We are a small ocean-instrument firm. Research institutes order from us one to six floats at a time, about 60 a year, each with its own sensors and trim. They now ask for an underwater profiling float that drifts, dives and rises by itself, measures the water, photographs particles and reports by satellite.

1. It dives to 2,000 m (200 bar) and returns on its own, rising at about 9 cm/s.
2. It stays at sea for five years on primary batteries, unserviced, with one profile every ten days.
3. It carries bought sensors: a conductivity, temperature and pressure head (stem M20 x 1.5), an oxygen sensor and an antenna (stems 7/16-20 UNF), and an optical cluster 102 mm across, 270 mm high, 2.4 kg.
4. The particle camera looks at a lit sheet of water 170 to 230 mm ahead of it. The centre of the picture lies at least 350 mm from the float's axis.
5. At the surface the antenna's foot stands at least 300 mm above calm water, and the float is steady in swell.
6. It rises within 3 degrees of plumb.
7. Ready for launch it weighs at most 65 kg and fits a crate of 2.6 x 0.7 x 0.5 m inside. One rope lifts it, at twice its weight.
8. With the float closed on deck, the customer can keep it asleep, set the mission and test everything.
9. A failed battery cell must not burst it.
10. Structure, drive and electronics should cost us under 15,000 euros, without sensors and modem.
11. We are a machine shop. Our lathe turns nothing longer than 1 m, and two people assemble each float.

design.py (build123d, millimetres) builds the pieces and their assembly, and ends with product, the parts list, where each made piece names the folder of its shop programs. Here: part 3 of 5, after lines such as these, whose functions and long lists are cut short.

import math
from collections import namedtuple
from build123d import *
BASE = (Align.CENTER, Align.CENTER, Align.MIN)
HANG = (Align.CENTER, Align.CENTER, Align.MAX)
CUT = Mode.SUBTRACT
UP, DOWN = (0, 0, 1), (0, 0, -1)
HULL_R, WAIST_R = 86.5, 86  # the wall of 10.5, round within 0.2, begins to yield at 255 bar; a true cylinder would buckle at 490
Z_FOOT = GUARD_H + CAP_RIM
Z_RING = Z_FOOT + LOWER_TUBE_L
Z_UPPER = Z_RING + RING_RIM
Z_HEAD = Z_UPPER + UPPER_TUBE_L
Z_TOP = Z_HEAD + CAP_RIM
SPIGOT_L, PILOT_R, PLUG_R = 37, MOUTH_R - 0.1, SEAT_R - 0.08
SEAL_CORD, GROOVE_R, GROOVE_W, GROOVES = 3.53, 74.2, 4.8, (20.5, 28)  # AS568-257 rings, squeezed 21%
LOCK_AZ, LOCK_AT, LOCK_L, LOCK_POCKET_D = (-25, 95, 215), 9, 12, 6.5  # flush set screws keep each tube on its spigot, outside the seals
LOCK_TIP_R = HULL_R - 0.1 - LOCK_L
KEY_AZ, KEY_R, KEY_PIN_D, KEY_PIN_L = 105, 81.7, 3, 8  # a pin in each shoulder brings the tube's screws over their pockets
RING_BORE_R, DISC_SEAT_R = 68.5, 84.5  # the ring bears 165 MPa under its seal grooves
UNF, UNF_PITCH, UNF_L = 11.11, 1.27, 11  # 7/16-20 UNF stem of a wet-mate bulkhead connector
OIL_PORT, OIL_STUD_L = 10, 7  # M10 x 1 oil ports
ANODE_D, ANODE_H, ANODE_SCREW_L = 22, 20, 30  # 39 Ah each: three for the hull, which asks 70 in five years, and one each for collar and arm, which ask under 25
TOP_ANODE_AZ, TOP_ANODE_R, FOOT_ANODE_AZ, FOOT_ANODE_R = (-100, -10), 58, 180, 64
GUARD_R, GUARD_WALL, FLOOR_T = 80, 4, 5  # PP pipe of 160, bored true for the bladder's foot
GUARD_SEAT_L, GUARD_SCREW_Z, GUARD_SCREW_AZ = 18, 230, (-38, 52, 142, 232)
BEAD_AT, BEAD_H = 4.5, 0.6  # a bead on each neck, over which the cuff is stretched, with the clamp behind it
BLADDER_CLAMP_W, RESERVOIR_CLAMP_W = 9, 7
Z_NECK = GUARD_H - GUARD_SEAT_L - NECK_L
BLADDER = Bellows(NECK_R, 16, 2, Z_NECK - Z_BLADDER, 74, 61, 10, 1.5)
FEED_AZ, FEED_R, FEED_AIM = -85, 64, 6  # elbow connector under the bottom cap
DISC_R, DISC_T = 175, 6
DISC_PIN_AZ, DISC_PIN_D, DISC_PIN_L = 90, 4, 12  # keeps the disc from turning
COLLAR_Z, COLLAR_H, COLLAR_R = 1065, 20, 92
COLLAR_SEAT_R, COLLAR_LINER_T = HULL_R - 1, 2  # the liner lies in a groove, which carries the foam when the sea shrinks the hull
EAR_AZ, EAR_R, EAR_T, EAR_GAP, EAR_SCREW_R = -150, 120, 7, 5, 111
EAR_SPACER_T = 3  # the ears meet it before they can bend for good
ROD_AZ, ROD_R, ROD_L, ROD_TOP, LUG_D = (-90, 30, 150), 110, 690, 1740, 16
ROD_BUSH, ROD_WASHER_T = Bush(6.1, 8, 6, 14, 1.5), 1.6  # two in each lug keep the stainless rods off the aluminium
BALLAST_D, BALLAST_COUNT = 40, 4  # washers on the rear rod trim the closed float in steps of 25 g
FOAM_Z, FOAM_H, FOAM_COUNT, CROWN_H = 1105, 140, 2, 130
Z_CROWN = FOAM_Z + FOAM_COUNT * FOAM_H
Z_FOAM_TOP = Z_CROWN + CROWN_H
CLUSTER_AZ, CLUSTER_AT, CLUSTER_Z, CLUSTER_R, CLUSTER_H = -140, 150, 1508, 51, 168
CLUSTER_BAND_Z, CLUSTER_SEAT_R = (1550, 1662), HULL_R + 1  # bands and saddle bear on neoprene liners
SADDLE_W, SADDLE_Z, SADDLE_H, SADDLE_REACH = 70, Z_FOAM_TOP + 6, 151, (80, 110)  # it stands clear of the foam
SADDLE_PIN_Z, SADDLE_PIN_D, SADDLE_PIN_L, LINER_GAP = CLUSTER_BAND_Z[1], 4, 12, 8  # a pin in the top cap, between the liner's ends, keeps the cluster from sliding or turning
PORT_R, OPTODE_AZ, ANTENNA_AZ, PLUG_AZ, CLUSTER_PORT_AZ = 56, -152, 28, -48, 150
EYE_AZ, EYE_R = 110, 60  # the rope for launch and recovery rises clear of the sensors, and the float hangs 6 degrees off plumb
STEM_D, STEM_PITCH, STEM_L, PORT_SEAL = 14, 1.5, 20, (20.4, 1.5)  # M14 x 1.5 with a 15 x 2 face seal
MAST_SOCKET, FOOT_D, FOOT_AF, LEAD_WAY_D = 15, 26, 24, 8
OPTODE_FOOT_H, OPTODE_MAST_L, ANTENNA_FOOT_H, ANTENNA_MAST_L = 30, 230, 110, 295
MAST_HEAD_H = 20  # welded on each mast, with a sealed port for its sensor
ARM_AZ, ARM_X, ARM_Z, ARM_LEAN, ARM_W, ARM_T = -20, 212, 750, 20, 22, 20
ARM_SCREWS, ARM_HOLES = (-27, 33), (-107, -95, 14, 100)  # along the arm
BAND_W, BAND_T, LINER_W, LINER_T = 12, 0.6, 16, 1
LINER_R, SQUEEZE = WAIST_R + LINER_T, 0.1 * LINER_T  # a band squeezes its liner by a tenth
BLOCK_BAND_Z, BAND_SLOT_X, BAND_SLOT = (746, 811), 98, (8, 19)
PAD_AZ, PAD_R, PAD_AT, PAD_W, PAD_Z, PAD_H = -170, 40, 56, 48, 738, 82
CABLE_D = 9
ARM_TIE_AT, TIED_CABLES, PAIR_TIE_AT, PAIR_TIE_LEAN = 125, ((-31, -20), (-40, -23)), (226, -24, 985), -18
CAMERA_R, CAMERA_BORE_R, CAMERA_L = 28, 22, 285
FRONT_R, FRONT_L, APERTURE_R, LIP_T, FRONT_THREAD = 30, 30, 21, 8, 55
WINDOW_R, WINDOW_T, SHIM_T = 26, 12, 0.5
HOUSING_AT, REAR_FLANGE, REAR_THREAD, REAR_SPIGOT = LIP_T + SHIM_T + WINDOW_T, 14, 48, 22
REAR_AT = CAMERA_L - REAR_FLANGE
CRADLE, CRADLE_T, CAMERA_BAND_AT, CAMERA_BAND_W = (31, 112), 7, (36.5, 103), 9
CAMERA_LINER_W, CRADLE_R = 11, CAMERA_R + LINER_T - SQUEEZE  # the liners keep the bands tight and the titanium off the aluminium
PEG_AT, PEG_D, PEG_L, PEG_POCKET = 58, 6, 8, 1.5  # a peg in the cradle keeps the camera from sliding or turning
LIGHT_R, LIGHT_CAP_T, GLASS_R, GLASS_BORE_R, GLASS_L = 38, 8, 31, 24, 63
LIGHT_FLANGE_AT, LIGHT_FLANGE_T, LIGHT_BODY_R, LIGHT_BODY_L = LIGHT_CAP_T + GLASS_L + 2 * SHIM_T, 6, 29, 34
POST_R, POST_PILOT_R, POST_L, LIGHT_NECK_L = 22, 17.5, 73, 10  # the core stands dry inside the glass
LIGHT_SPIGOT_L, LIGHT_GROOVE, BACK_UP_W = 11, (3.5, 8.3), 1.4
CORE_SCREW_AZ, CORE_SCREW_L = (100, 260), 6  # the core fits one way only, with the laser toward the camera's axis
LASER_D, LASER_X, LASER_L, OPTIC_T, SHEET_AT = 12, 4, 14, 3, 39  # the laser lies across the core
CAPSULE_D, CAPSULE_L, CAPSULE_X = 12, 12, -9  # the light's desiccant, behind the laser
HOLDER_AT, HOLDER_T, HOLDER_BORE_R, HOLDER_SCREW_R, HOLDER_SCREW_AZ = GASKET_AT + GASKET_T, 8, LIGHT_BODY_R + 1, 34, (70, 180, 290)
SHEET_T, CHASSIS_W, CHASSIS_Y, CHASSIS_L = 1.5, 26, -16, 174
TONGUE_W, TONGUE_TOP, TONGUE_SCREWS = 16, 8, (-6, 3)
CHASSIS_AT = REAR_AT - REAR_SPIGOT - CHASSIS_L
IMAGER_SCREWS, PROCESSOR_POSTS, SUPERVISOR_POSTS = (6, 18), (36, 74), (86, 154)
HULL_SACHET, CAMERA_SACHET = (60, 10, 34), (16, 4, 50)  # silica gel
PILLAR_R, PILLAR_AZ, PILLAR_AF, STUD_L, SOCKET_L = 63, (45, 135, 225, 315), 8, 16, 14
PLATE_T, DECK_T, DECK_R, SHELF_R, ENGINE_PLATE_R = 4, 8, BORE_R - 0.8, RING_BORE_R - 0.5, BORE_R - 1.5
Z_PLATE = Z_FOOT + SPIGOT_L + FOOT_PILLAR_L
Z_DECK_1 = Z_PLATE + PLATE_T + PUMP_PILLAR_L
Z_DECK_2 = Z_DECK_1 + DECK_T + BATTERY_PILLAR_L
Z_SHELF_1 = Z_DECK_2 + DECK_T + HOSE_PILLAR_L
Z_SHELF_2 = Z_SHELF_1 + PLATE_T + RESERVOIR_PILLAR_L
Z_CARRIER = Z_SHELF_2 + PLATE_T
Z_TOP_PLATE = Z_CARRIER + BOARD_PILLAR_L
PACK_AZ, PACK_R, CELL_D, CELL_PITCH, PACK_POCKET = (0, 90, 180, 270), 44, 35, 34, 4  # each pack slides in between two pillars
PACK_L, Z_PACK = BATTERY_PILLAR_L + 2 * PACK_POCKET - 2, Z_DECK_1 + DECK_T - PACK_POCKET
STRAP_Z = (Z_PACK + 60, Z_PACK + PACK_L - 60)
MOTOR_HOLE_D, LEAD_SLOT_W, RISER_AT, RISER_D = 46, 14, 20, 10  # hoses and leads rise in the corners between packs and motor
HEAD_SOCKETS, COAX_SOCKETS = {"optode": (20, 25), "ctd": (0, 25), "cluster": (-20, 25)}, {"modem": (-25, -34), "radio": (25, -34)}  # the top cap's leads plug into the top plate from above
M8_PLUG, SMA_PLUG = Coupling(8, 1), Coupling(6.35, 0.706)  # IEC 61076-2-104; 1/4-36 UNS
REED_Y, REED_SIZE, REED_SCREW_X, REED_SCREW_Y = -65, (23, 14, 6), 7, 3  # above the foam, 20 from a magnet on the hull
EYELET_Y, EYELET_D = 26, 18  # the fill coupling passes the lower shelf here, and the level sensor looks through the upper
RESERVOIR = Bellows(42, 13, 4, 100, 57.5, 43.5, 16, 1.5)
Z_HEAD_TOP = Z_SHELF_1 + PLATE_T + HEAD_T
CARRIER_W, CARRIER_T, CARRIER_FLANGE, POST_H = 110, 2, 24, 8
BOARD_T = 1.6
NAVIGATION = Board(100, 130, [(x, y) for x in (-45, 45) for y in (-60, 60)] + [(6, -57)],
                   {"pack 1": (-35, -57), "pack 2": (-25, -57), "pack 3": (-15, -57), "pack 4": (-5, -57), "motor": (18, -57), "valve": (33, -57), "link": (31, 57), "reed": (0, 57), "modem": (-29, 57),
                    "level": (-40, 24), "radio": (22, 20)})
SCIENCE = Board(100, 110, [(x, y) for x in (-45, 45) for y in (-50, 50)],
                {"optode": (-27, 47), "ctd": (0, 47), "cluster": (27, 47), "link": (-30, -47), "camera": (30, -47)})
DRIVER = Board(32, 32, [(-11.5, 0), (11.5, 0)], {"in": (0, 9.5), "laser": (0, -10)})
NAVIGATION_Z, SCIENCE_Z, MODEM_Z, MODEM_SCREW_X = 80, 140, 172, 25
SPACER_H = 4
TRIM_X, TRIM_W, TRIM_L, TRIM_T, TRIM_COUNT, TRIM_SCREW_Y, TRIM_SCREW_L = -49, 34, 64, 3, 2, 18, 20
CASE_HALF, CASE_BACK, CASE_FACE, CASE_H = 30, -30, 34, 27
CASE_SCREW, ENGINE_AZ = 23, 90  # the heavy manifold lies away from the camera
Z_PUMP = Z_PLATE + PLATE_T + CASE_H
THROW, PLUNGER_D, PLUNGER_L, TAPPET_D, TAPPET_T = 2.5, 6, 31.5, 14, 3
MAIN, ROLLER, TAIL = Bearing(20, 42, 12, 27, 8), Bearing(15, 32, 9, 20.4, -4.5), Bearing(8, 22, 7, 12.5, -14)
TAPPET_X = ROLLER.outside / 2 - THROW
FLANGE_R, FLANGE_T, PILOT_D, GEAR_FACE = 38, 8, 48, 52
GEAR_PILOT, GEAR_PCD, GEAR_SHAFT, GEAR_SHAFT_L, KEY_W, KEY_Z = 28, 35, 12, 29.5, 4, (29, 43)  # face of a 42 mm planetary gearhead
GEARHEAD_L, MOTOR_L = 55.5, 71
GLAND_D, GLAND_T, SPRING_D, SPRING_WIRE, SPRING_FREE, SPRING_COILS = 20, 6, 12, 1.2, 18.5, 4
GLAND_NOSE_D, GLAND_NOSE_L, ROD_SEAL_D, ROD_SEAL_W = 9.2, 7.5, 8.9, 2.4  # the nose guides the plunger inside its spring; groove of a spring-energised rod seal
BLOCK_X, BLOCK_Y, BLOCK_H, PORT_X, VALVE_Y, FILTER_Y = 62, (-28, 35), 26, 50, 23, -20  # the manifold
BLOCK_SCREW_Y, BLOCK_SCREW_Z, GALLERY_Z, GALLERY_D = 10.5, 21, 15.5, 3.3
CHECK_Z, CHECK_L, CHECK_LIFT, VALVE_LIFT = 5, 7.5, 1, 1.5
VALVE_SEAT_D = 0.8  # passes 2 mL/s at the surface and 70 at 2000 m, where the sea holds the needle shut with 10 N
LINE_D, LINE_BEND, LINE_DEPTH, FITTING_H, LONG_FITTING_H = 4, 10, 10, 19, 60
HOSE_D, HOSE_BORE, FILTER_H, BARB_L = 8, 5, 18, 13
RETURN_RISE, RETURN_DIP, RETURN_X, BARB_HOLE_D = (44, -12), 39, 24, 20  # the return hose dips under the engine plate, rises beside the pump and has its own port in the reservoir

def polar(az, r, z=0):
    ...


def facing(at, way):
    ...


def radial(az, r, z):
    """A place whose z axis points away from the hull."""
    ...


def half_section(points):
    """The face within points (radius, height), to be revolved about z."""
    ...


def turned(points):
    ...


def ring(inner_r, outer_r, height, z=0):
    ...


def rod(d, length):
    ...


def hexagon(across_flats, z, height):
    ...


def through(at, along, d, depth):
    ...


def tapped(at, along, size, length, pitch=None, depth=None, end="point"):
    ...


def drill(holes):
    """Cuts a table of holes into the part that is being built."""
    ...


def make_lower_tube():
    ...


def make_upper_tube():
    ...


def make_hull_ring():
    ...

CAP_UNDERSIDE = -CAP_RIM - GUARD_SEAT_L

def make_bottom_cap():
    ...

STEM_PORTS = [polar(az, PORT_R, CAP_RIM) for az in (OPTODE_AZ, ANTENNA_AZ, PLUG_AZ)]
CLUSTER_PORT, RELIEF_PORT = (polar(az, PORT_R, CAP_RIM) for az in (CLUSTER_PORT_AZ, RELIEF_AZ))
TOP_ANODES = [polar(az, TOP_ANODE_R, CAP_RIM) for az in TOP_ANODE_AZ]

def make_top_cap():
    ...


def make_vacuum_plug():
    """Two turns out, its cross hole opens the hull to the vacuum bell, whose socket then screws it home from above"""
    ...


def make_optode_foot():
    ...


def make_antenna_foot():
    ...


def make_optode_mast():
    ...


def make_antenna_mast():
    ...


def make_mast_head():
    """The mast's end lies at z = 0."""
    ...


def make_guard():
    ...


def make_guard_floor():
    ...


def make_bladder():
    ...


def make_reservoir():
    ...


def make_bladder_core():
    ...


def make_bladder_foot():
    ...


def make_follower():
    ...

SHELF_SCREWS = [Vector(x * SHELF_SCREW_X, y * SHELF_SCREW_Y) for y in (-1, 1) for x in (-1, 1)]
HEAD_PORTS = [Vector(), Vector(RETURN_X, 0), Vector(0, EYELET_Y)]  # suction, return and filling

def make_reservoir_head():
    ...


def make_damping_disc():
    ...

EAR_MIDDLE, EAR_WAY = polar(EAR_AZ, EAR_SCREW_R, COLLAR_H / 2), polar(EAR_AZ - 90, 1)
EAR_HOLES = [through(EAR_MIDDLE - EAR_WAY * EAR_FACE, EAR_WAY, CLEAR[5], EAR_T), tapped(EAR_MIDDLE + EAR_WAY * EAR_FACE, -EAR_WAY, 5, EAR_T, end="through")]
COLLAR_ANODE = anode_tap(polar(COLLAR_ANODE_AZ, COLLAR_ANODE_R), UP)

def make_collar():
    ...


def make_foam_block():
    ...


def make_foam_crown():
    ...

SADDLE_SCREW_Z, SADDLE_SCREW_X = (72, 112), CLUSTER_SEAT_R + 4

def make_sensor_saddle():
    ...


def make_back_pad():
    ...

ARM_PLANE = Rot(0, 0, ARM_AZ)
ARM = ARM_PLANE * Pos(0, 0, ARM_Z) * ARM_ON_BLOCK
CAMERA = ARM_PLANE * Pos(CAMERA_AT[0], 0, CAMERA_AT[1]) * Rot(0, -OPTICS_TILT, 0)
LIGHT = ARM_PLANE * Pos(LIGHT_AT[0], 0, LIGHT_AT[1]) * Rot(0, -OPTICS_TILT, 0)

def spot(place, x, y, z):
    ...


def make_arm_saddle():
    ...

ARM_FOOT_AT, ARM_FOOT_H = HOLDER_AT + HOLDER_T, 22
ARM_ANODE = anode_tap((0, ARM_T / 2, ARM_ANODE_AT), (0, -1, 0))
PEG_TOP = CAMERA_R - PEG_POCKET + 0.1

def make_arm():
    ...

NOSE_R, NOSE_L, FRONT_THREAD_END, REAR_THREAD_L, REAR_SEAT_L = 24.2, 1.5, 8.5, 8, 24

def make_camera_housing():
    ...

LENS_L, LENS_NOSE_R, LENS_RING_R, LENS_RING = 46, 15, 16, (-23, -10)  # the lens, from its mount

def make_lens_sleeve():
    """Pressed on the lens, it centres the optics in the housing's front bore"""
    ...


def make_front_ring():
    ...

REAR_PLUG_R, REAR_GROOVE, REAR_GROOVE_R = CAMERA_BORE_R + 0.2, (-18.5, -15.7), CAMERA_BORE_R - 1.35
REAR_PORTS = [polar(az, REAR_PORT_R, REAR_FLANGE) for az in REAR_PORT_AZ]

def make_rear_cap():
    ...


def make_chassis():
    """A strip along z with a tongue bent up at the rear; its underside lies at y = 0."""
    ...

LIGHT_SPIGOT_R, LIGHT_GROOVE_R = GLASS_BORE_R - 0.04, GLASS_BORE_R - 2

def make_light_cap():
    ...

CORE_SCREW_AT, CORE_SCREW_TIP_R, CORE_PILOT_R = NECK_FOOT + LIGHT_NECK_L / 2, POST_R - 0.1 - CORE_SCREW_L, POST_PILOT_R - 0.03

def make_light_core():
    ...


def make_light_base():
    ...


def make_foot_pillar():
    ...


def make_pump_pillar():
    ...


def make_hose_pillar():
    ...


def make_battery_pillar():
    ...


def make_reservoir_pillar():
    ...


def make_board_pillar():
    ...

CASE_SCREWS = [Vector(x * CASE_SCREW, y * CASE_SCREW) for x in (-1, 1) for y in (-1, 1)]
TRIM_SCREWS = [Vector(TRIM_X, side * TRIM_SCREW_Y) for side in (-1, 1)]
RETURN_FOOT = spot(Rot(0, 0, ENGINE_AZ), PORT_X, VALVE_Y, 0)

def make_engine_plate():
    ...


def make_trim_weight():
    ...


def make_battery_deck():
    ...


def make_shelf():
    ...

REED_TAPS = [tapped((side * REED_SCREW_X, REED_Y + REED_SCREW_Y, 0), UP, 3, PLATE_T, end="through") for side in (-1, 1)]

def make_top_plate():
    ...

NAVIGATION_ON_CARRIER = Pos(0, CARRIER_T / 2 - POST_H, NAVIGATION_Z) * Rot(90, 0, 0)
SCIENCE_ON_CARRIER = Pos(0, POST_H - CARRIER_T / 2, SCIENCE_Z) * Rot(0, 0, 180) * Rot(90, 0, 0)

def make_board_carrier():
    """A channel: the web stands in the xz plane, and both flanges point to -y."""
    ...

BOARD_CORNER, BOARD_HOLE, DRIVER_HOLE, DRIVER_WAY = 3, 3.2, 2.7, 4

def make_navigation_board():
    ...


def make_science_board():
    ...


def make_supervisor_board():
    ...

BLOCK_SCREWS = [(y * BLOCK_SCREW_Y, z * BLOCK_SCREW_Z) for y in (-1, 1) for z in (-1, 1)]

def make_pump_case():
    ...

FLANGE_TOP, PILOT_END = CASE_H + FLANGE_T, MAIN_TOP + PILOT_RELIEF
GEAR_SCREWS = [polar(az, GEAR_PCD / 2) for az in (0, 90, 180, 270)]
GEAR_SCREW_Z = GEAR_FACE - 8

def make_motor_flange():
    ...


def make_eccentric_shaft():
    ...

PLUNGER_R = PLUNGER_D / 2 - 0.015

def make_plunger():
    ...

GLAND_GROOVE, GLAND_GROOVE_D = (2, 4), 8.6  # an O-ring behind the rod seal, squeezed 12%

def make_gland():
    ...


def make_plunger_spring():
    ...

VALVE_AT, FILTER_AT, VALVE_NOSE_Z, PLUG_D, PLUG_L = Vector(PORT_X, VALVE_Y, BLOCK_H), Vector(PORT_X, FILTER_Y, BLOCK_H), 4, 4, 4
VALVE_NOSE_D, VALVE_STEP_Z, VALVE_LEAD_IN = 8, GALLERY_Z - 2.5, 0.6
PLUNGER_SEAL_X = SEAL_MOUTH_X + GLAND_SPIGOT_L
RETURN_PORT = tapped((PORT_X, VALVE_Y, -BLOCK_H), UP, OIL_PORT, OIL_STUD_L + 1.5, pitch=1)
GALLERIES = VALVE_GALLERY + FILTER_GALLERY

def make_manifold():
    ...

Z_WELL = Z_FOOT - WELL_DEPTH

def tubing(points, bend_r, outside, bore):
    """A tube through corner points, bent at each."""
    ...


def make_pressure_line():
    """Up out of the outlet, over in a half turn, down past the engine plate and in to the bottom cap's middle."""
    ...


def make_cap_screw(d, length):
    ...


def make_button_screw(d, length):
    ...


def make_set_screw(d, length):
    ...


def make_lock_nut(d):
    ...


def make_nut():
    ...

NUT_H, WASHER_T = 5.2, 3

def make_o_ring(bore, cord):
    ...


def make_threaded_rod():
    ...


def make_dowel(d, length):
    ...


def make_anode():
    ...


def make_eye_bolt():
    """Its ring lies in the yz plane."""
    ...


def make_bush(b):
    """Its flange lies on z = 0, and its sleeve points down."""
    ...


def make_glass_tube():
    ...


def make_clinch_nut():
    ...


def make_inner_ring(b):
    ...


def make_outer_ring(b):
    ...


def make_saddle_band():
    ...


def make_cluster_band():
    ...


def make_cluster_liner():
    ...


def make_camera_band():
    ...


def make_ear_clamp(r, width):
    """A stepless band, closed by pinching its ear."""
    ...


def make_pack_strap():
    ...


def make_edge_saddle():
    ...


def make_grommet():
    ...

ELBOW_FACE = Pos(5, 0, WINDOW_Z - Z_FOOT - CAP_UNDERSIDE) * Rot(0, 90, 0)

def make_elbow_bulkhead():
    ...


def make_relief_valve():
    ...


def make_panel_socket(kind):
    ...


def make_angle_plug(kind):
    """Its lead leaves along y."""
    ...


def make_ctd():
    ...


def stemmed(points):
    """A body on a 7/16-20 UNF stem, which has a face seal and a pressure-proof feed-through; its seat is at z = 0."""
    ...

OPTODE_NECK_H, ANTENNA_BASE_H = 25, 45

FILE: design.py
def make_optode_socket():
    return stemmed([(12, 0), (10, 2), (10, OPTODE_NECK_H - 8), (15, OPTODE_NECK_H), (0, OPTODE_NECK_H)])


def make_optode():
    with BuildPart() as optode:
        revolve(half_section([(0, 0), (16, 0), (18, 2), (18, 52), (15, 58), (15, 83), (12, 86), (0, 86)]), Axis.Z)
        with Locations(radial(0, 12, 72)):  # sensing foil
            Cylinder(8, 8, align=BASE, mode=CUT)
    return optode.part


def make_antenna_base():
    return stemmed([(13, 0), (15, 15), (21, 30), (21, ANTENNA_BASE_H), (0, ANTENNA_BASE_H)])


def make_radome():
    with BuildPart() as radome:
        revolve(half_section([(0, 0), (22, 0), (22, 18), (16, 22), (15, 168), (0, 168)]), Axis.Z)
        fillet(radome.edges().sort_by(Axis.Z)[-1], 10)
    return radome.part


CLUSTER_TAPS = [tapped((0, 0, 0), UP, UNF, UNF_L + 1, pitch=UNF_PITCH, depth=UNF_L + 1, end="flat"),
                *[tapped((-CLUSTER_R, 0, SADDLE_Z - CLUSTER_Z + z), (1, 0, 0), 4, 10, depth=10, end="flat") for z in SADDLE_SCREW_Z]]


def make_fluorometer():
    with BuildPart() as meter:
        revolve(half_section([(0, 0), (CLUSTER_R - 4, 0), (CLUSTER_R, 4), (CLUSTER_R, 20), (CLUSTER_R - 1, 21), (CLUSTER_R, 22), (CLUSTER_R, CLUSTER_H - 4), (CLUSTER_R - 4, CLUSTER_H), (0, CLUSTER_H)]), Axis.Z)
        with Locations(radial(-38, 0, 88)):  # the optical head looks sideways
            add(turned([(0, 0), (33, 0), (33, 86), (31, 88), (0, 88)]))
            with Locations((0, 0, 87)):
                with PolarLocations(17, 6):
                    Cylinder(5, 2, align=BASE, mode=CUT)
        with Locations(Pos(21, 0, 0) * Rot(180, 0, 0)):  # service connector under its cap
            add(hexagon(11, 0, 5))
            Cylinder(4.5, 20, align=BASE)
        drill(CLUSTER_TAPS)
    return meter.part


def make_radiometer():
    with BuildPart() as meter:
        revolve(half_section([(0, 0), (23, 0), (23, 14), (20, 18), (20, 34), (23, 38), (23, 78), (20, 80), (20, 96), (17, 100), (0, 100)]), Axis.Z)
        with Locations((0, 0, 100)):
            with PolarLocations(9, 4):
                Cylinder(4, 1.5, align=BASE)
    return meter.part


IMAGER_W, IMAGER_L, LENS_R = 29, 24, 10
IMAGER_TAPS = [tapped((0, -IMAGER_W / 2, z), (0, 1, 0), 3, 6, depth=6, end="flat") for z in IMAGER_SCREWS]


def make_imager():
    with BuildPart() as imager:
        with BuildSketch():
            RectangleRounded(IMAGER_W, IMAGER_W, 3)
        extrude(amount=IMAGER_L)
        Cylinder(12.7, 4, align=BASE, mode=CUT)  # C mount
        drill(IMAGER_TAPS)
    return imager.part


def make_lens_barrel():
    return turned([(LENS_R, 4), (LENS_R, 2 - LENS_L), (12.75, 2 - LENS_L), (12.75, -LENS_L), (LENS_NOSE_R, -LENS_L), (LENS_NOSE_R, -32), (14, -31), (14, -24),
                   (LENS_RING_R, LENS_RING[0]), (LENS_RING_R, LENS_RING[1]), (14, -9), (14, 0), (12.7, 0), (12.7, 4)])


def make_lens_glass():
    return turned([(0, 3 - LENS_L), (LENS_R, 5 - LENS_L), (LENS_R, 2), (0, 3)])


def make_red_filter():
    return turned([(0, -3), (14, -3), (14, 0), (12.75, 0), (12.75, 2), (0, 2)])


PROCESSOR_L = 46


def make_processor():
    with BuildPart() as module:
        Box(30, PROCESSOR_L, BOARD_T, align=BASE)
        Box(26, 26, 6, align=BASE)
        drill([through((0, side * (PROCESSOR_POSTS[1] - PROCESSOR_POSTS[0]) / 2, 0), UP, BOARD_HOLE, BOARD_T) for side in (-1, 1)])
    return module.part


MODEM_TAPS = [tapped((side * MODEM_SCREW_X, 0, 0), UP, 3, 6, depth=6, end="flat") for side in (-1, 1)]
MODEM_H, MODEM_T = 45, 14


def make_modem():
    with BuildPart() as modem:
        with BuildSketch():
            RectangleRounded(70, MODEM_H, 3)
        extrude(amount=MODEM_T)
        with Locations(Pos(-MODEM_SCREW_X, MODEM_H / 2, MODEM_T / 2) * Rot(-90, 0, 0)):  # SMA socket
            Cylinder(3.2, 8, align=BASE)
        drill(MODEM_TAPS)
    return modem.part


def make_reed_sensor():
    with BuildPart() as sensor:
        Box(*REED_SIZE, align=HANG)
        drill([through((side * REED_SCREW_X, REED_SCREW_Y, 0), DOWN, BOARD_HOLE, REED_SIZE[2]) for side in (-1, 1)])
    return sensor.part


LEVEL_SIZE, LEVEL_Y = (72, 28, 8), 21
LEVEL_TAPS = [tapped(at, UP, 4, 7, depth=7, end="flat") for at in SHELF_SCREWS[2:]]


def make_level_sensor():
    with BuildPart() as sensor:
        with Locations((0, LEVEL_Y, 0)):
            Box(*LEVEL_SIZE, align=BASE)
        with Locations((0, EYELET_Y, 0)):  # its eye
            Cylinder(4, 1, align=BASE, mode=CUT)
        drill(LEVEL_TAPS)
    return sensor.part


def make_desiccant(size):
    with BuildPart() as sachet:
        Box(*size, align=(Align.CENTER, Align.MIN, Align.CENTER))
        fillet(sachet.edges(), 0.3 * size[1])
    return sachet.part


def make_battery_pack():
    with BuildPart() as pack:
        with BuildSketch():
            with Locations([(0, side * CELL_PITCH / 2) for side in (-1, 1)]):
                Circle(CELL_D / 2)
            Rectangle(CELL_D - 8, CELL_PITCH)
        extrude(amount=PACK_L)
    return pack.part


# ---- Bought: drive and hydraulics
GEAR_TAPS = [tapped(at, UP, 4, 10, depth=10, end="flat") for at in GEAR_SCREWS]
MOTOR_TOP = GEARHEAD_L + MOTOR_L


def make_gearmotor():
    shaft = GEAR_SHAFT / 2 + 0.1
    with BuildPart() as motor:
        revolve(half_section([(0, 10), (shaft, 10), (shaft, -2), (GEAR_PILOT / 2, -2), (GEAR_PILOT / 2, 0), (21, 0), (21, GEARHEAD_L), (20, GEARHEAD_L), (20, MOTOR_TOP - 1), (19, MOTOR_TOP), (0, MOTOR_TOP)]), Axis.Z)
        with Locations([(0, side * 14, MOTOR_TOP) for side in (-1, 1)]):  # terminals
            Box(2.8, 0.5, 6, align=BASE)
        drill(GEAR_TAPS)
    return motor.part


def make_gearmotor_output():
    with BuildPart() as output:
        revolve(half_section([(0, -GEAR_SHAFT_L), (GEAR_SHAFT / 2 - 0.5, -GEAR_SHAFT_L), (GEAR_SHAFT / 2, 0.5 - GEAR_SHAFT_L), (GEAR_SHAFT / 2, 9.9), (0, 9.9)]), Axis.Z)
        with BuildSketch(Plane.YZ):
            with Locations((0, sum(KEY_Z) / 2 - GEAR_FACE)):
                SlotOverall(KEY_Z[1] - KEY_Z[0], KEY_W, rotation=90)
        extrude(amount=GEAR_SHAFT / 2 + 1.5)
    return output.part


BALL_D, BALL_Z = 3.5, 4.6


INLET_THREAD, OUTLET_THREAD = (3.1, CHECK_L), (0, CHECK_L - 3.1)


def make_check_valve(threaded):
    """A screw-in cartridge; oil enters at its far end, lifts the ball off its cone and leaves by four holes."""
    seat, rest = BALL_Z + BALL_D / 2 * math.sqrt(2), BALL_Z - BALL_D / 2 - CHECK_LIFT
    with BuildPart() as valve:
        revolve(half_section([(0, 0), (3.4, 0), (3.4, CHECK_L), (1, CHECK_L), (1, seat - 1), (2.4, seat - 2.4), (2.4, rest), (0, rest)]), Axis.Z)
        add(ring(3.4, 4, threaded[1] - threaded[0], threaded[0]))
        with PolarLocations(1.3, 4):
            Cylinder(0.7, 2.5, align=BASE, mode=CUT)
    return valve.part


def make_check_ball():
    with BuildPart() as ball:
        Sphere(BALL_D / 2)
    return ball.part


COIL_R, COIL_TOP, VALVE_SEAT_Z, CORE_Z = 12, 40, -15, (10, 30)
NOSE_GROOVE, NOSE_GROOVE_R, NOSE_BACK_UP_W = (-20.5, -17.3), 2.8, 1

def make_return_valve():
    """A cartridge under its coil; z = 0 is the manifold's top."""
    nose, gallery, seat_r, nose_r = VALVE_NOSE_Z - BLOCK_H, GALLERY_Z - BLOCK_H, VALVE_SEAT_D / 2, VALVE_NOSE_D / 2 - 0.02
    with BuildPart() as valve:
        revolve(half_section([(seat_r, nose), (nose_r, nose), (nose_r, -OIL_STUD_L), (6, -OIL_STUD_L), (6, 6), (COIL_R, 6), (COIL_R, COIL_TOP), (5, COIL_TOP), (5, COIL_TOP + 5), (0, COIL_TOP + 5),
                              (0, 0), (seat_r, 0)]), Axis.Z)
        add(ring(NOSE_GROOVE_R, VALVE_NOSE_D, NOSE_GROOVE[1] - NOSE_GROOVE[0], NOSE_GROOVE[0]), mode=CUT)
        add(hexagon(17, 0, 6))
        revolve(half_section([(0, VALVE_SEAT_Z), (2.5, VALVE_SEAT_Z), (2.5, -8), (1.55, -8), (1.55, CORE_Z[0] - 1), (4.1, CORE_Z[0] - 1), (4.1, CORE_Z[1] + VALVE_LIFT), (0, CORE_Z[1] + VALVE_LIFT)]), Axis.Z, mode=CUT)
        with Locations(Pos(0, 0, gallery) * Rot(90, 0, 0)):
            Cylinder(1, 10, mode=CUT)
    return valve.part


SCREEN_R, SCREEN_L, SCREEN_LAND, SCREEN_WINDOW_D = 4.9, 5.8, 0.8, 3.2


def make_valve_screen():
    """A cage over the valve's side ports, under its thread; the mesh in its windows is left out"""
    grip, relief = VALVE_NOSE_D / 2 - 0.04, VALVE_NOSE_D / 2 + 0.3
    with BuildPart() as screen:
        add(ring(grip, SCREEN_R, SCREEN_L, -SCREEN_L))
        add(ring(0, relief, SCREEN_L - 2 * SCREEN_LAND, SCREEN_LAND - SCREEN_L), mode=CUT)
        drill([through(polar(az, SCREEN_R, -SCREEN_L / 2), -polar(az, 1), SCREEN_WINDOW_D, 2) for az in range(30, 360, 60)])
    return screen.part


def make_armature():
    tip = VALVE_SEAT_Z - VALVE_SEAT_D / 2
    return turned([(0, tip), (1.5, tip + 1.5), (1.5, CORE_Z[0]), (4, CORE_Z[0]), (4, CORE_Z[1]), (0, CORE_Z[1])])


def make_rod_seal():
    """A U of PTFE, open to the pressure, with its lips flared as its spring spreads them; the spring is left out"""
    inner, outer, lip, flare, heel, width = PLUNGER_R, ROD_SEAL_D / 2, 0.35, 0.15, 0.7, 2.1
    return turned([(inner, 0), (outer, 0), (outer, heel), (outer + flare, width), (outer + flare - lip, width), (outer - lip, heel),
                   (inner + lip, heel), (inner - flare + lip, width), (inner - flare, width), (inner, heel)])


def hose_fitting(body_h):
    """An M10 x 1 stud, a hexagon and a barb."""
    with BuildPart() as fitting:
        revolve(half_section([(0, -OIL_STUD_L), (OIL_PORT / 2, -OIL_STUD_L), (OIL_PORT / 2, body_h), (2.5, body_h), (2.5, body_h + BARB_L - 4), (2.9, body_h + BARB_L - 4), (2.3, body_h + BARB_L), (0, body_h + BARB_L)]), Axis.Z)
        add(hexagon(13, 0, body_h))
        Cylinder(1.75, 4 * (body_h + BARB_L), mode=CUT)
    return fitting.part


BARB_H = 7


def make_filter():
    return hose_fitting(FILTER_H)


def make_hose_barb():
    return hose_fitting(BARB_H)


def make_tube_fitting(height):
    with BuildPart() as fitting:
        revolve(half_section([(0, -OIL_STUD_L), (OIL_PORT / 2, -OIL_STUD_L), (OIL_PORT / 2, height - 1), (0, height - 1)]), Axis.Z)
        add(hexagon(12, 0, height - 13))
        add(hexagon(11, height - 9, 9))
        drill([through((0, 0, -OIL_STUD_L), UP, 2.5, OIL_STUD_L + height), through((0, 0, height), DOWN, LINE_D, LINE_DEPTH)])
    return fitting.part


def make_port_plug():
    with BuildPart() as plug:
        Cylinder(OIL_PORT / 2, OIL_STUD_L, align=HANG)
        add(hexagon(5, -4, 4), mode=CUT)
    return plug.part


def make_fill_coupling():
    with BuildPart() as coupling:
        revolve(half_section([(0, -OIL_STUD_L), (OIL_PORT / 2, -OIL_STUD_L), (OIL_PORT / 2, 9), (6, 9), (6, 21), (5, 22), (0, 22)]), Axis.Z)
        add(hexagon(14, 0, 8))
    return coupling.part


Z_HOSE, Z_HOSE_END = Z_PUMP + BLOCK_H + FILTER_H, Z_SHELF_1 + PLATE_T - BARB_H
HOSE_FOOT = spot(Rot(0, 0, ENGINE_AZ), PORT_X, FILTER_Y, 0)


def make_hose():
    low, high, end = (z - Z_HOSE for z in (Z_DECK_1, Z_DECK_2 + DECK_T, Z_HOSE_END))
    port, riser, middle = HOSE_FOOT, Vector(RISER_AT, RISER_AT), Vector()
    corners = [(port, 0), (port, BARB_L + 12), (riser, low - 11), (riser, high + 17), (middle, end - 30), (middle, end)]
    return tubing([at + (0, 0, z) for at, z in corners], 3 * HOSE_D, HOSE_D, HOSE_BORE)


Z_RETURN = Z_PUMP - BLOCK_H - BARB_H


def make_return_hose():
    flange, low, high, end = (z - Z_RETURN for z in (Z_PUMP + FLANGE_TOP, Z_DECK_1, Z_DECK_2 + DECK_T, Z_HOSE_END))
    port, beside, riser, head = RETURN_FOOT, Vector(RETURN_RISE), Vector(RISER_AT, -RISER_AT), HEAD_PORTS[1]
    corners = [(port, 0), (port, -RETURN_DIP), (beside, -RETURN_DIP), (beside, flange + 6), (riser, low - 11), (riser, high + 17), (head, end - 30), (head, end)]
    return tubing([at + (0, 0, z) for at, z in corners], 3 * HOSE_D, HOSE_D, HOSE_BORE)


if __name__ == "__main__":
    LYING, INVERTED = Rot(0, 90, 0), Rot(180, 0, 0)
    PUMP = Pos(0, 0, Z_PUMP) * Rot(0, 0, ENGINE_AZ)
    CARRIER = Pos(0, 0, Z_CARRIER)
    CLUSTER = Rot(0, 0, CLUSTER_AZ) * Pos(CLUSTER_AT, 0, CLUSTER_Z)
    FEED = Pos(polar(FEED_AZ, FEED_R, Z_FOOT + CAP_UNDERSIDE)) * Rot(0, 0, FEED_AIM)
    REAR_CAP = CAMERA * Rot(0, 0, 180) * Pos(0, 0, REAR_AT)
    CHASSIS = CAMERA * Rot(0, 0, 180) * Pos(0, CHASSIS_Y, CHASSIS_AT)
    IMAGER = CHASSIS * Pos(0, SHEET_T + IMAGER_W / 2, 0)
    ON_CHASSIS = Rot(0, 0, 180) * Rot(90, 0, 0)
    CAMERA_POST_H = 6
    PROCESSOR = CHASSIS * Pos(0, CAMERA_POST_H, sum(PROCESSOR_POSTS) / 2) * ON_CHASSIS
    CAMERA_BOARD = CHASSIS * Pos(0, CAMERA_POST_H, sum(SUPERVISOR_POSTS) / 2) * ON_CHASSIS
    LIGHT_BOARD = LIGHT * Pos(0, 0, POST_L + SPACER_H)
    NAV_BOARD, SCI_BOARD = CARRIER * NAVIGATION_ON_CARRIER, CARRIER * SCIENCE_ON_CARRIER
    MODEM = CARRIER * Pos(0, -CARRIER_T / 2, MODEM_Z) * Rot(90, 0, 0)
    REED = Pos(0, REED_Y, Z_TOP_PLATE)
    OPTODE_PORT, ANTENNA_PORT, PLUG_PORT = (Pos(at + (0, 0, Z_HEAD)) for at in STEM_PORTS)
    OPTODE_MAST = OPTODE_PORT * Pos(0, 0, OPTODE_FOOT_H - MAST_SOCKET)
    ANTENNA_MAST = ANTENNA_PORT * Pos(0, 0, ANTENNA_FOOT_H - MAST_SOCKET)
    OPTODE_HEAD, ANTENNA_HEAD = OPTODE_MAST * Pos(0, 0, OPTODE_MAST_L), ANTENNA_MAST * Pos(0, 0, ANTENNA_MAST_L)
    OPTODE_SEAT, ANTENNA_SEAT = (head * Pos(0, 0, MAST_HEAD_H) for head in (OPTODE_HEAD, ANTENNA_HEAD))
    PANEL = {name: Pos(x, y, Z_TOP_PLATE + PLATE_T) for name, (x, y) in HEAD_SOCKETS.items()}
    COAX = {name: Pos(*COAX_SOCKETS[name], Z_TOP_PLATE + PLATE_T) * Rot(0, 0, turn) for name, turn in (("modem", 90), ("radio", 180))}
    ANODES = [*[Pos(at + (0, 0, Z_HEAD)) for at in TOP_ANODES], Pos(polar(FOOT_ANODE_AZ, FOOT_ANODE_R, Z_FOOT + CAP_UNDERSIDE)) * INVERTED,
              Pos(COLLAR_ANODE.at + (0, 0, COLLAR_Z)) * INVERTED, ARM * facing(ARM_ANODE.at, -ARM_ANODE.along)]
    ARM_TIE, PAIR_TIE = ARM * Pos(0, 0, ARM_TIE_AT), ARM_PLANE * Pos(PAIR_TIE_AT) * Rot(0, PAIR_TIE_LEAN, 0)
    GLASS_GROOVES = [(LIGHT_CAP_T, 1), (LIGHT_FLANGE_AT, -1)]  # each spigot's shoulder, and the way it points
    COIL = PUMP * Pos(VALVE_AT)
    EAR = Pos(0, 0, COLLAR_Z) * facing(EAR_HOLES[0].at, -EAR_WAY)
    SOCKETS = [*[REAR_CAP * Pos(at) for at in REAR_PORTS], LIGHT * Pos(0, 0, LIGHT_FLANGE_AT + LIGHT_BODY_L), CLUSTER * INVERTED, Pos(CLUSTER_PORT + (0, 0, Z_HEAD))]
    CAMERA_HOST, CAMERA_SPARE, CAMERA_LIGHT, LIGHT_SOCKET, CLUSTER_SOCKET, CAP_SOCKET = SOCKETS
    FEED_SOCKET = FEED * ELBOW_FACE
    RED_MATES, DARK_MATES = [*SOCKETS[:4], FEED_SOCKET], SOCKETS[4:]
    JOINTS = [(Z_FOOT, 1), (Z_RING, -1), (Z_UPPER, 1), (Z_HEAD, -1)]  # each spigot's shoulder, and the way it points
    POSTS = [place * Pos(x, y, 0) for place, board in ((NAV_BOARD, NAVIGATION), (SCI_BOARD, SCIENCE)) for x, y in board.holes]
    CAMERA_POSTS = [CHASSIS * Pos(0, 0, z) * ON_CHASSIS for z in PROCESSOR_POSTS + SUPERVISOR_POSTS]
    CHECKS = [PUMP * Pos(PORT_X, 0, z) * INVERTED for z in (-CHECK_Z, CHECK_Z + CHECK_L)]
    RUN_R, RUN_AZ = LINER_R + CABLE_D / 2 + 1, (-42, -48, -46)  # the camera's cable at the three ties
    Z_FOLLOWER, Z_BALLAST = Z_HEAD_TOP + RESERVOIR.length, Z_FOAM_TOP + WASHER_T

    def pillars(z):
        return [Rot(0, 0, az) * Pos(PILLAR_R, 0, z) * Rot(0, 0, 30) for az in PILLAR_AZ]

    def rods(z):
        return [Pos(polar(az, ROD_R, z)) for az in ROD_AZ]

    def on_the_lugs(off):
        """Over and under each of the collar's lugs, so far off its face."""
        return rods(COLLAR_Z + COLLAR_H + off) + [place * INVERTED for place in rods(COLLAR_Z - off)]

    ROD_NUTS = on_the_lugs(ROD_BUSH.flange_t + ROD_WASHER_T)
    HOLDER_SEATS = [LIGHT * Pos(polar(az, HOLDER_SCREW_R, ARM_FOOT_AT)) for az in HOLDER_SCREW_AZ]

    def each(piece, places):
        return [place * piece for place in places]

    assembly = Compound(children=[
        Pos(0, 0, Z_FOOT) * make_bottom_cap(),  # Bottom cap-1
        Pos(0, 0, Z_FOOT) * make_lower_tube(),  # Lower tube-1
        Pos(0, 0, Z_RING) * make_hull_ring(),  # Hull ring-1
        Pos(0, 0, Z_UPPER) * make_upper_tube(),  # Upper tube-1
        Pos(0, 0, Z_HEAD) * make_top_cap(),  # Top cap-1
        *each(make_o_ring(148, SEAL_CORD), [Pos(0, 0, z + sense * (at + GROOVE_W / 2)) for z, sense in JOINTS for at in GROOVES]),  # Hull seal
        *each(make_set_screw(6, LOCK_L), [radial(az, LOCK_TIP_R + LOCK_L, z + sense * LOCK_AT) for z, sense in JOINTS for az in LOCK_AZ]),  # Lock screw
        *each(make_dowel(KEY_PIN_D, KEY_PIN_L), [Pos(polar(KEY_AZ, KEY_R, z - KEY_PIN_L / 2)) for z, _ in JOINTS]),  # Key pin
        *each(make_anode(), ANODES),  # Anode
        *each(make_cap_screw(5, ANODE_SCREW_L), [place * Pos(0, 0, ANODE_H) for place in ANODES]),  # Anode screw
        Pos(0, 0, Z_RING) * make_damping_disc(),  # Damping disc-1
        radial(DISC_PIN_AZ, DISC_SEAT_R - DISC_PIN_L / 2, Z_RING + DISC_T / 2) * make_dowel(DISC_PIN_D, DISC_PIN_L),  # Disc pin-1
        Pos(0, 0, 0) * make_guard(),  # Guard-1
        Pos(0, 0, 0) * make_guard_floor(),  # Guard floor-1
        *each(make_button_screw(5, 12), [radial(az, GUARD_R, GUARD_SCREW_Z) for az in GUARD_SCREW_AZ]),  # Guard screw
        Pos(0, 0, Z_NECK) * INVERTED * make_bladder(),  # Bladder-1
        Pos(0, 0, Z_NECK) * INVERTED * make_bladder_core(),  # Bladder core-1
        Pos(0, 0, FLOOR_T) * make_bladder_foot(),  # Bladder foot-1
        Pos(0, 0, Z_NECK + BEAD_AT + 1 + BLADDER_CLAMP_W / 2) * Rot(0, 0, 90) * make_ear_clamp(BLADDER.neck_r + 0.9 * BLADDER.wall, BLADDER_CLAMP_W),  # Bladder clamp-1
        FEED * make_elbow_bulkhead(),  # Elbow bulkhead-1

        Pos(0, 0, Z_PLATE) * make_engine_plate(),  # Engine plate-1
        PUMP * make_pump_case(),  # Pump case-1
        PUMP * make_eccentric_shaft(),  # Eccentric shaft-1
        PUMP * Pos(0, 0, MAIN.z) * make_inner_ring(MAIN),  # Main bearing inner-1
        PUMP * Pos(0, 0, MAIN.z) * make_outer_ring(MAIN),  # Main bearing outer-1
        PUMP * Pos(-THROW, 0, ROLLER.z) * make_inner_ring(ROLLER),  # Roller inner-1
        PUMP * Pos(-THROW, 0, ROLLER.z) * make_outer_ring(ROLLER),  # Roller outer-1
        PUMP * Pos(0, 0, TAIL.z) * make_inner_ring(TAIL),  # Tail bearing inner-1
        PUMP * Pos(0, 0, TAIL.z) * make_outer_ring(TAIL),  # Tail bearing outer-1
        PUMP * make_motor_flange(),  # Motor flange-1
        PUMP * Pos(0, 0, GEAR_FACE) * make_gearmotor(),  # Gearmotor-1
        PUMP * Pos(0, 0, GEAR_FACE) * make_gearmotor_output(),  # Gearmotor output-1
        *each(make_cap_screw(4, 16), [PUMP * Pos(at + (0, 0, GEAR_SCREW_Z)) * INVERTED for at in GEAR_SCREWS]),  # Motor screw
        *each(make_cap_screw(5, 16), [PUMP * Pos(at + (0, 0, FLANGE_TOP)) for at in CASE_SCREWS]),  # Flange screw
        *each(make_cap_screw(5, 12), [Pos(at + (0, 0, Z_PLATE)) * INVERTED for at in CASE_SCREWS]),  # Case screw
        PUMP * make_manifold(),  # Manifold-1
        *each(make_cap_screw(4, 35), [PUMP * Pos(BLOCK_X, y, z) * LYING for y, z in BLOCK_SCREWS]),  # Manifold screw
        PUMP * Pos(TAPPET_X, 0, 0) * LYING * make_plunger(),  # Plunger-1
        PUMP * Pos(TAPPET_X + TAPPET_T, 0, 0) * LYING * make_plunger_spring(),  # Plunger spring-1
        PUMP * Pos(CASE_FACE - GLAND_T / 2, 0, 0) * LYING * make_gland(),  # Gland-1
        PUMP * Pos(CASE_FACE - GLAND_T / 2 + sum(GLAND_GROOVE) / 2, 0, 0) * LYING * make_o_ring(5.7, 1.5),  # Gland seal-1
        PUMP * Pos(PLUNGER_SEAL_X, 0, 0) * LYING * make_rod_seal(),  # Plunger seal-1
        CHECKS[0] * make_check_valve(INLET_THREAD),  # Inlet valve-1
        CHECKS[0] * Pos(0, 0, BALL_Z) * make_check_ball(),  # Inlet ball-1
        CHECKS[1] * make_check_valve(OUTLET_THREAD),  # Outlet valve-1
        CHECKS[1] * Pos(0, 0, BALL_Z) * make_check_ball(),  # Outlet ball-1
        *each(make_set_screw(PLUG_D, PLUG_L), [PUMP * facing(hole.at, -hole.along) for hole in GALLERIES]),  # Gallery plug
        PUMP * Pos(PORT_X, 0, -BLOCK_H) * INVERTED * make_port_plug(),  # Port plug-1
        COIL * make_return_valve(),  # Return valve-1
        COIL * make_armature(),  # Valve armature-1
        COIL * Pos(0, 0, -OIL_STUD_L) * make_valve_screen(),  # Valve screen-1
        COIL * Pos(0, 0, (NOSE_GROOVE[0] + NOSE_BACK_UP_W + NOSE_GROOVE[1]) / 2) * make_o_ring(5.3, 1.5),  # Valve seal-1
        COIL * ring(NOSE_GROOVE_R, VALVE_NOSE_D / 2, NOSE_BACK_UP_W, NOSE_GROOVE[0]),  # Valve back-up ring-1
        PUMP * Pos(FILTER_AT) * make_filter(),  # Filter-1
        PUMP * Pos(PORT_X, 0, BLOCK_H) * make_tube_fitting(FITTING_H),  # Tube fitting-1
        Pos(0, 0, Z_WELL) * make_tube_fitting(LONG_FITTING_H),  # Long tube fitting-1
        PUMP * make_pressure_line(),  # Pressure line-1
        *each(make_trim_weight(), [Pos(TRIM_X, 0, Z_PLATE + PLATE_T + k * TRIM_T) for k in range(TRIM_COUNT)]),  # Trim weight
        *each(make_cap_screw(5, TRIM_SCREW_L), [Pos(at + (0, 0, Z_PLATE + PLATE_T + TRIM_COUNT * TRIM_T)) for at in TRIM_SCREWS]),  # Trim screw
        *each(make_lock_nut(5), [Pos(at + (0, 0, Z_PLATE)) * INVERTED for at in TRIM_SCREWS]),  # Trim nut
        Pos(polar(FEED_AZ, FEED_R, Z_PLATE)) * make_grommet(),  # Grommet-1

        *each(make_foot_pillar(), pillars(Z_FOOT + SPIGOT_L)),  # Foot pillar
        *each(make_pump_pillar(), pillars(Z_PLATE + PLATE_T)),  # Pump pillar
        *each(make_hose_pillar(), pillars(Z_DECK_2 + DECK_T)),  # Hose pillar
        *each(make_battery_pillar(), pillars(Z_DECK_1 + DECK_T)),  # Battery pillar
        *each(make_reservoir_pillar(), pillars(Z_SHELF_1 + PLATE_T)),  # Reservoir pillar
        *each(make_board_pillar(), pillars(Z_CARRIER)),  # Board pillar
        *each(make_battery_deck(), [Pos(0, 0, Z_DECK_1), Pos(0, 0, Z_DECK_2 + DECK_T) * INVERTED]),  # Battery deck
        *each(make_battery_pack(), [Rot(0, 0, az) * Pos(PACK_R, 0, Z_PACK) for az in PACK_AZ]),  # Battery pack
        *each(make_pack_strap(), [Pos(0, 0, z) for z in STRAP_Z]),  # Pack strap
        *each(make_shelf(), [Pos(0, 0, Z_SHELF_1), Pos(0, 0, Z_SHELF_2)]),  # Shelf
        *each(make_edge_saddle(), [Pos(0, 0, z) * Rot(0, 0, az) for z in (Z_SHELF_1, Z_SHELF_2) for az in (90, -90)]),  # Edge saddle
        Pos(0, 0, Z_SHELF_1 + PLATE_T) * make_reservoir_head(),  # Reservoir head-1
        Pos(0, 0, Z_HEAD_TOP) * make_reservoir(),  # Reservoir-1
        Pos(0, 0, Z_HEAD_TOP - BEAD_AT - 1 - RESERVOIR_CLAMP_W / 2) * make_ear_clamp(RESERVOIR.neck_r + 0.9 * RESERVOIR.wall, RESERVOIR_CLAMP_W),  # Reservoir clamp-1
        Pos(0, 0, Z_FOLLOWER) * make_follower(),  # Follower-1
        *each(make_hose_barb(), [*[Pos(at + (0, 0, Z_SHELF_1 + PLATE_T)) * INVERTED for at in HEAD_PORTS[:2]], PUMP * Pos(RETURN_PORT.at) * INVERTED]),  # Hose barb
        Pos(0, EYELET_Y, Z_SHELF_1 + PLATE_T) * INVERTED * make_fill_coupling(),  # Fill coupling-1
        Pos(0, 0, Z_HOSE) * make_hose(),  # Oil hose-1
        Pos(0, 0, Z_RETURN) * make_return_hose(),  # Return hose-1
        *each(make_ear_clamp(HOSE_D / 2 - 0.2, 5), [Pos(HOSE_FOOT + (0, 0, Z_HOSE + 4.5)), *[Pos(at + (0, 0, Z_HOSE_END - 4.5)) for at in HEAD_PORTS[:2]],
                                                    Pos(RETURN_FOOT + (0, 0, Z_RETURN - 4.5)) * Rot(0, 0, 90)]),  # Hose clamp
        *each(make_button_screw(4, 10), [*[Pos(at + (0, 0, z)) * INVERTED for z in (Z_SHELF_1, Z_SHELF_2) for at in SHELF_SCREWS],
                                         *[Pos(at + (0, 0, Z_TOP_PLATE + PLATE_T)) for at in SHELF_SCREWS[:2]]]),  # Shelf screw
        CARRIER * make_board_carrier(),  # Board carrier-1
        *each(make_clinch_nut(), [*[CARRIER * Pos(at + (0, 0, CARRIER_T)) for at in SHELF_SCREWS[:2]], *[Pos(at + (0, 0, Z_TOP_PLATE - CARRIER_T)) * INVERTED for at in SHELF_SCREWS[:2]]]),  # Clinch nut
        *each(ring(1.5, 2.1, POST_H), [place * Pos(0, 0, -POST_H) for place in POSTS]),  # Board post
        NAV_BOARD * make_navigation_board(),  # Navigation board-1
        SCI_BOARD * make_science_board(),  # Science board-1
        *each(make_button_screw(3, 6), [place * Pos(0, 0, BOARD_T) for place in POSTS]),  # Board screw
        MODEM * make_modem(),  # Modem-1
        *each(make_button_screw(3, 6), [MODEM * Pos(hole.at - (0, 0, CARRIER_T)) * INVERTED for hole in MODEM_TAPS]),  # Modem screw
        CARRIER * make_level_sensor(),  # Level sensor-1
        CARRIER * Pos(0, CARRIER_T / 2, 40) * make_desiccant(HULL_SACHET),  # Desiccant-1
        Pos(0, 0, Z_TOP_PLATE) * make_top_plate(),  # Top plate-1
        *each(make_button_screw(5, 12), pillars(Z_TOP_PLATE + PLATE_T)),  # Top plate screw
        *each(make_panel_socket(M8_PLUG), PANEL.values()),  # Head socket
        *each(make_angle_plug(M8_PLUG), PANEL.values()),  # Head plug
        *each(make_panel_socket(SMA_PLUG), COAX.values()),  # Coax socket
        *each(make_angle_plug(SMA_PLUG), COAX.values()),  # Coax plug
        REED * make_reed_sensor(),  # Reed sensor-1
        *each(make_button_screw(3, 10), [Pos(hole.at + (0, 0, Z_TOP_PLATE - REED_SIZE[2])) * INVERTED for hole in REED_TAPS]),  # Reed screw

        Pos(0, 0, Z_TOP) * make_ctd(),  # CTD-1
        *each(make_o_ring(15, 2), [place * Pos(0, 0, -PORT_SEAL[1] / 2) for place in (OPTODE_PORT, ANTENNA_PORT, PLUG_PORT)]),  # Port seal
        OPTODE_PORT * make_optode_foot(),  # Optode foot-1
        OPTODE_MAST * make_optode_mast(),  # Optode mast-1
        *each(make_mast_head(), [OPTODE_HEAD, ANTENNA_HEAD]),  # Mast head
        OPTODE_SEAT * make_optode_socket(),  # Optode socket-1
        OPTODE_SEAT * Pos(0, 0, OPTODE_NECK_H) * Rot(0, 0, OPTODE_AZ) * make_optode(),  # Optode-1
        ANTENNA_PORT * make_antenna_foot(),  # Antenna foot-1
        ANTENNA_MAST * make_antenna_mast(),  # Antenna mast-1
        ANTENNA_SEAT * make_antenna_base(),  # Antenna base-1
        ANTENNA_SEAT * Pos(0, 0, ANTENNA_BASE_H) * make_radome(),  # Radome-1
        PLUG_PORT * make_vacuum_plug(),  # Vacuum plug-1
        Pos(RELIEF_PORT + (0, 0, Z_HEAD)) * make_relief_valve(),  # Relief valve-1
        Rot(0, 0, EYE_AZ) * Pos(EYE_R, 0, Z_TOP) * make_eye_bolt(),  # Lifting eye-1
        radial(CLUSTER_AZ, HULL_R - SADDLE_PIN_L / 2, SADDLE_PIN_Z) * make_dowel(SADDLE_PIN_D, SADDLE_PIN_L),  # Saddle pin-1
        CLUSTER * make_fluorometer(),  # Fluorometer-1
        CLUSTER * Pos(14, 0, CLUSTER_H) * make_radiometer(),  # Radiometer-1
        Rot(0, 0, CLUSTER_AZ) * Pos(0, 0, SADDLE_Z) * make_sensor_saddle(),  # Sensor saddle-1
        *each(make_button_screw(4, 16), [radial(CLUSTER_AZ, SADDLE_SCREW_X, SADDLE_Z + z) * INVERTED for z in SADDLE_SCREW_Z]),  # Saddle screw
        *each(make_cluster_liner(), [Rot(0, 0, CLUSTER_AZ) * Pos(0, 0, z) for z in CLUSTER_BAND_Z]),  # Cluster liner
        *each(make_cluster_band(), [Rot(0, 0, CLUSTER_AZ) * Pos(0, 0, z) for z in CLUSTER_BAND_Z]),  # Cluster band

        Pos(0, 0, COLLAR_Z) * ring(COLLAR_SEAT_R, COLLAR_SEAT_R + COLLAR_LINER_T, COLLAR_H),  # Collar liner-1
        Pos(0, 0, COLLAR_Z) * make_collar(),  # Collar-1
        EAR * make_cap_screw(5, 20),  # Collar screw-1
        EAR * Pos(0, 0, -EAR_T - EAR_SPACER_T) * ring(2.65, 5, EAR_SPACER_T),  # Collar spacer-1

        *each(make_threaded_rod(), rods(ROD_TOP)),  # Foam rod
        *each(make_bush(ROD_BUSH), on_the_lugs(0)),  # Rod bush
        *each(ring(3.2, 6, ROD_WASHER_T), on_the_lugs(ROD_BUSH.flange_t)),  # Rod washer
        *each(make_nut(), ROD_NUTS[:3] + rods(FOAM_Z - WASHER_T - NUT_H)),  # Rod nut
        *each(make_lock_nut(6), ROD_NUTS[3:] + rods(Z_BALLAST)[:2] + rods(Z_BALLAST + BALLAST_COUNT * WASHER_T)[2:]),  # Rod lock nut
        *each(ring(3.2, BALLAST_D / 2, WASHER_T), [rods(Z_BALLAST + k * WASHER_T)[2] for k in range(BALLAST_COUNT)]),  # Ballast washer
        *each(ring(3.2, 12.5, WASHER_T), rods(FOAM_Z - WASHER_T) + rods(Z_FOAM_TOP)),  # Foam washer
        *each(make_foam_block(), [Pos(0, 0, FOAM_Z + k * FOAM_H) for k in range(FOAM_COUNT)]),  # Foam block
        Pos(0, 0, Z_CROWN) * make_foam_crown(),  # Foam crown-1

        *each(ring(WAIST_R, LINER_R, LINER_W, -LINER_W / 2), [Pos(0, 0, z) for z in BLOCK_BAND_Z]),  # Band liner
        ARM_PLANE * Pos(0, 0, ARM_Z) * make_arm_saddle(),  # Arm saddle-1
        Rot(0, 0, PAD_AZ) * Pos(0, 0, PAD_Z) * make_back_pad(),  # Back pad-1
        *each(make_saddle_band(), [ARM_PLANE * Pos(0, 0, z) for z in BLOCK_BAND_Z]),  # Saddle band
        ARM * make_arm(),  # Arm-1
        *each(make_button_screw(6, 40), [ARM * Pos(ARM_W / 2, 0, z) * LYING for z in ARM_SCREWS]),  # Arm screw
        *each(make_camera_band(), [CAMERA * Pos(0, 0, at) for at in CAMERA_BAND_AT]),  # Camera band
        *each(ring(CAMERA_R, CAMERA_R + LINER_T, CAMERA_LINER_W, -CAMERA_LINER_W / 2), [CAMERA * Pos(0, 0, at) for at in CAMERA_BAND_AT]),  # Camera liner
        CAMERA * Pos(-PEG_TOP - PEG_L, 0, PEG_AT) * LYING * make_dowel(PEG_D, PEG_L),  # Cradle peg-1
        CAMERA * Pos(0, 0, HOUSING_AT) * make_camera_housing(),  # Camera housing-1
        CAMERA * make_front_ring(),  # Front ring-1
        CAMERA * ring(APERTURE_R + 1, WINDOW_R, SHIM_T, LIP_T),  # Window shim-1
        CAMERA * Pos(0, 0, LIP_T + SHIM_T) * rod(2 * WINDOW_R, WINDOW_T),  # Window-1
        CAMERA * Pos(0, 0, HOUSING_AT + NOSE_L / 2) * make_o_ring(48, 2),  # Window seal-1
        REAR_CAP * make_rear_cap(),  # Rear cap-1
        REAR_CAP * Pos(0, 0, sum(REAR_GROOVE) / 2) * make_o_ring(41, 2),  # Rear seal-1
        CHASSIS * make_chassis(),  # Chassis-1
        *each(ring(1.5, 2.1, CAMERA_POST_H), CAMERA_POSTS),  # Camera post
        CHASSIS * Pos(0, 0, sum(SUPERVISOR_POSTS) / 2) * Rot(0, 0, 180) * make_desiccant(CAMERA_SACHET),  # Camera desiccant-1
        IMAGER * make_imager(),  # Imager-1
        IMAGER * make_lens_barrel(),  # Lens barrel-1
        IMAGER * make_lens_glass(),  # Lens glass-1
        IMAGER * make_lens_sleeve(),  # Lens sleeve-1
        IMAGER * Pos(0, 0, -LENS_L) * make_red_filter(),  # Red filter-1
        PROCESSOR * make_processor(),  # Image processor-1
        CAMERA_BOARD * make_supervisor_board(),  # Supervisor board-1
        *each(make_button_screw(3, 6), [*[CHASSIS * Pos(0, y - CHASSIS_Y, CHASSIS_L - SHEET_T) * INVERTED for y in TONGUE_SCREWS], *[CHASSIS * Pos(0, 0, z) * Rot(90, 0, 0) for z in IMAGER_SCREWS],
                                        *[place * Pos(0, 0, CAMERA_POST_H + BOARD_T) for place in CAMERA_POSTS]]),  # Camera screw
        LIGHT * make_light_core(),  # Light core-1
        *each(make_set_screw(4, CORE_SCREW_L), [LIGHT * radial(az, CORE_SCREW_TIP_R + CORE_SCREW_L, LIGHT_FLANGE_AT + CORE_SCREW_AT) for az in CORE_SCREW_AZ]),  # Core screw
        LIGHT * make_light_cap(),  # Light cap-1
        LIGHT * Pos(CAPSULE_X - CAPSULE_L, 0, SHEET_AT) * LYING * rod(CAPSULE_D, CAPSULE_L),  # Light desiccant-1
        LIGHT * Pos(0, 0, LIGHT_FLANGE_AT) * make_light_base(),  # Light base-1
        LIGHT * Pos(0, 0, LIGHT_CAP_T + SHIM_T) * make_glass_tube(),  # Glass tube-1
        *each(ring(GLASS_BORE_R + 0.3, GLASS_R, SHIM_T), [LIGHT * Pos(0, 0, z) for z in (LIGHT_CAP_T, LIGHT_FLANGE_AT - SHIM_T)]),  # Glass shim
        *each(make_o_ring(43.5, 2.5), [LIGHT * Pos(0, 0, z + sense * (sum(LIGHT_GROOVE) - BACK_UP_W) / 2) for z, sense in GLASS_GROOVES]),  # Glass seal
        *each(ring(LIGHT_GROOVE_R, GLASS_BORE_R, BACK_UP_W, -BACK_UP_W / 2), [LIGHT * Pos(0, 0, z + sense * (LIGHT_GROOVE[1] - BACK_UP_W / 2)) for z, sense in GLASS_GROOVES]),  # Glass back-up ring
        LIGHT * Pos(LASER_X, 0, SHEET_AT) * LYING * rod(LASER_D, LASER_L),  # Laser-1
        LIGHT * Pos(LASER_X + LASER_L, 0, SHEET_AT) * LYING * rod(LASER_D, OPTIC_T),  # Sheet optic-1
        *each(ring(1.35, 2.5, SPACER_H), [LIGHT * Pos(x, y, POST_L) for x, y in DRIVER.holes]),  # Driver spacer
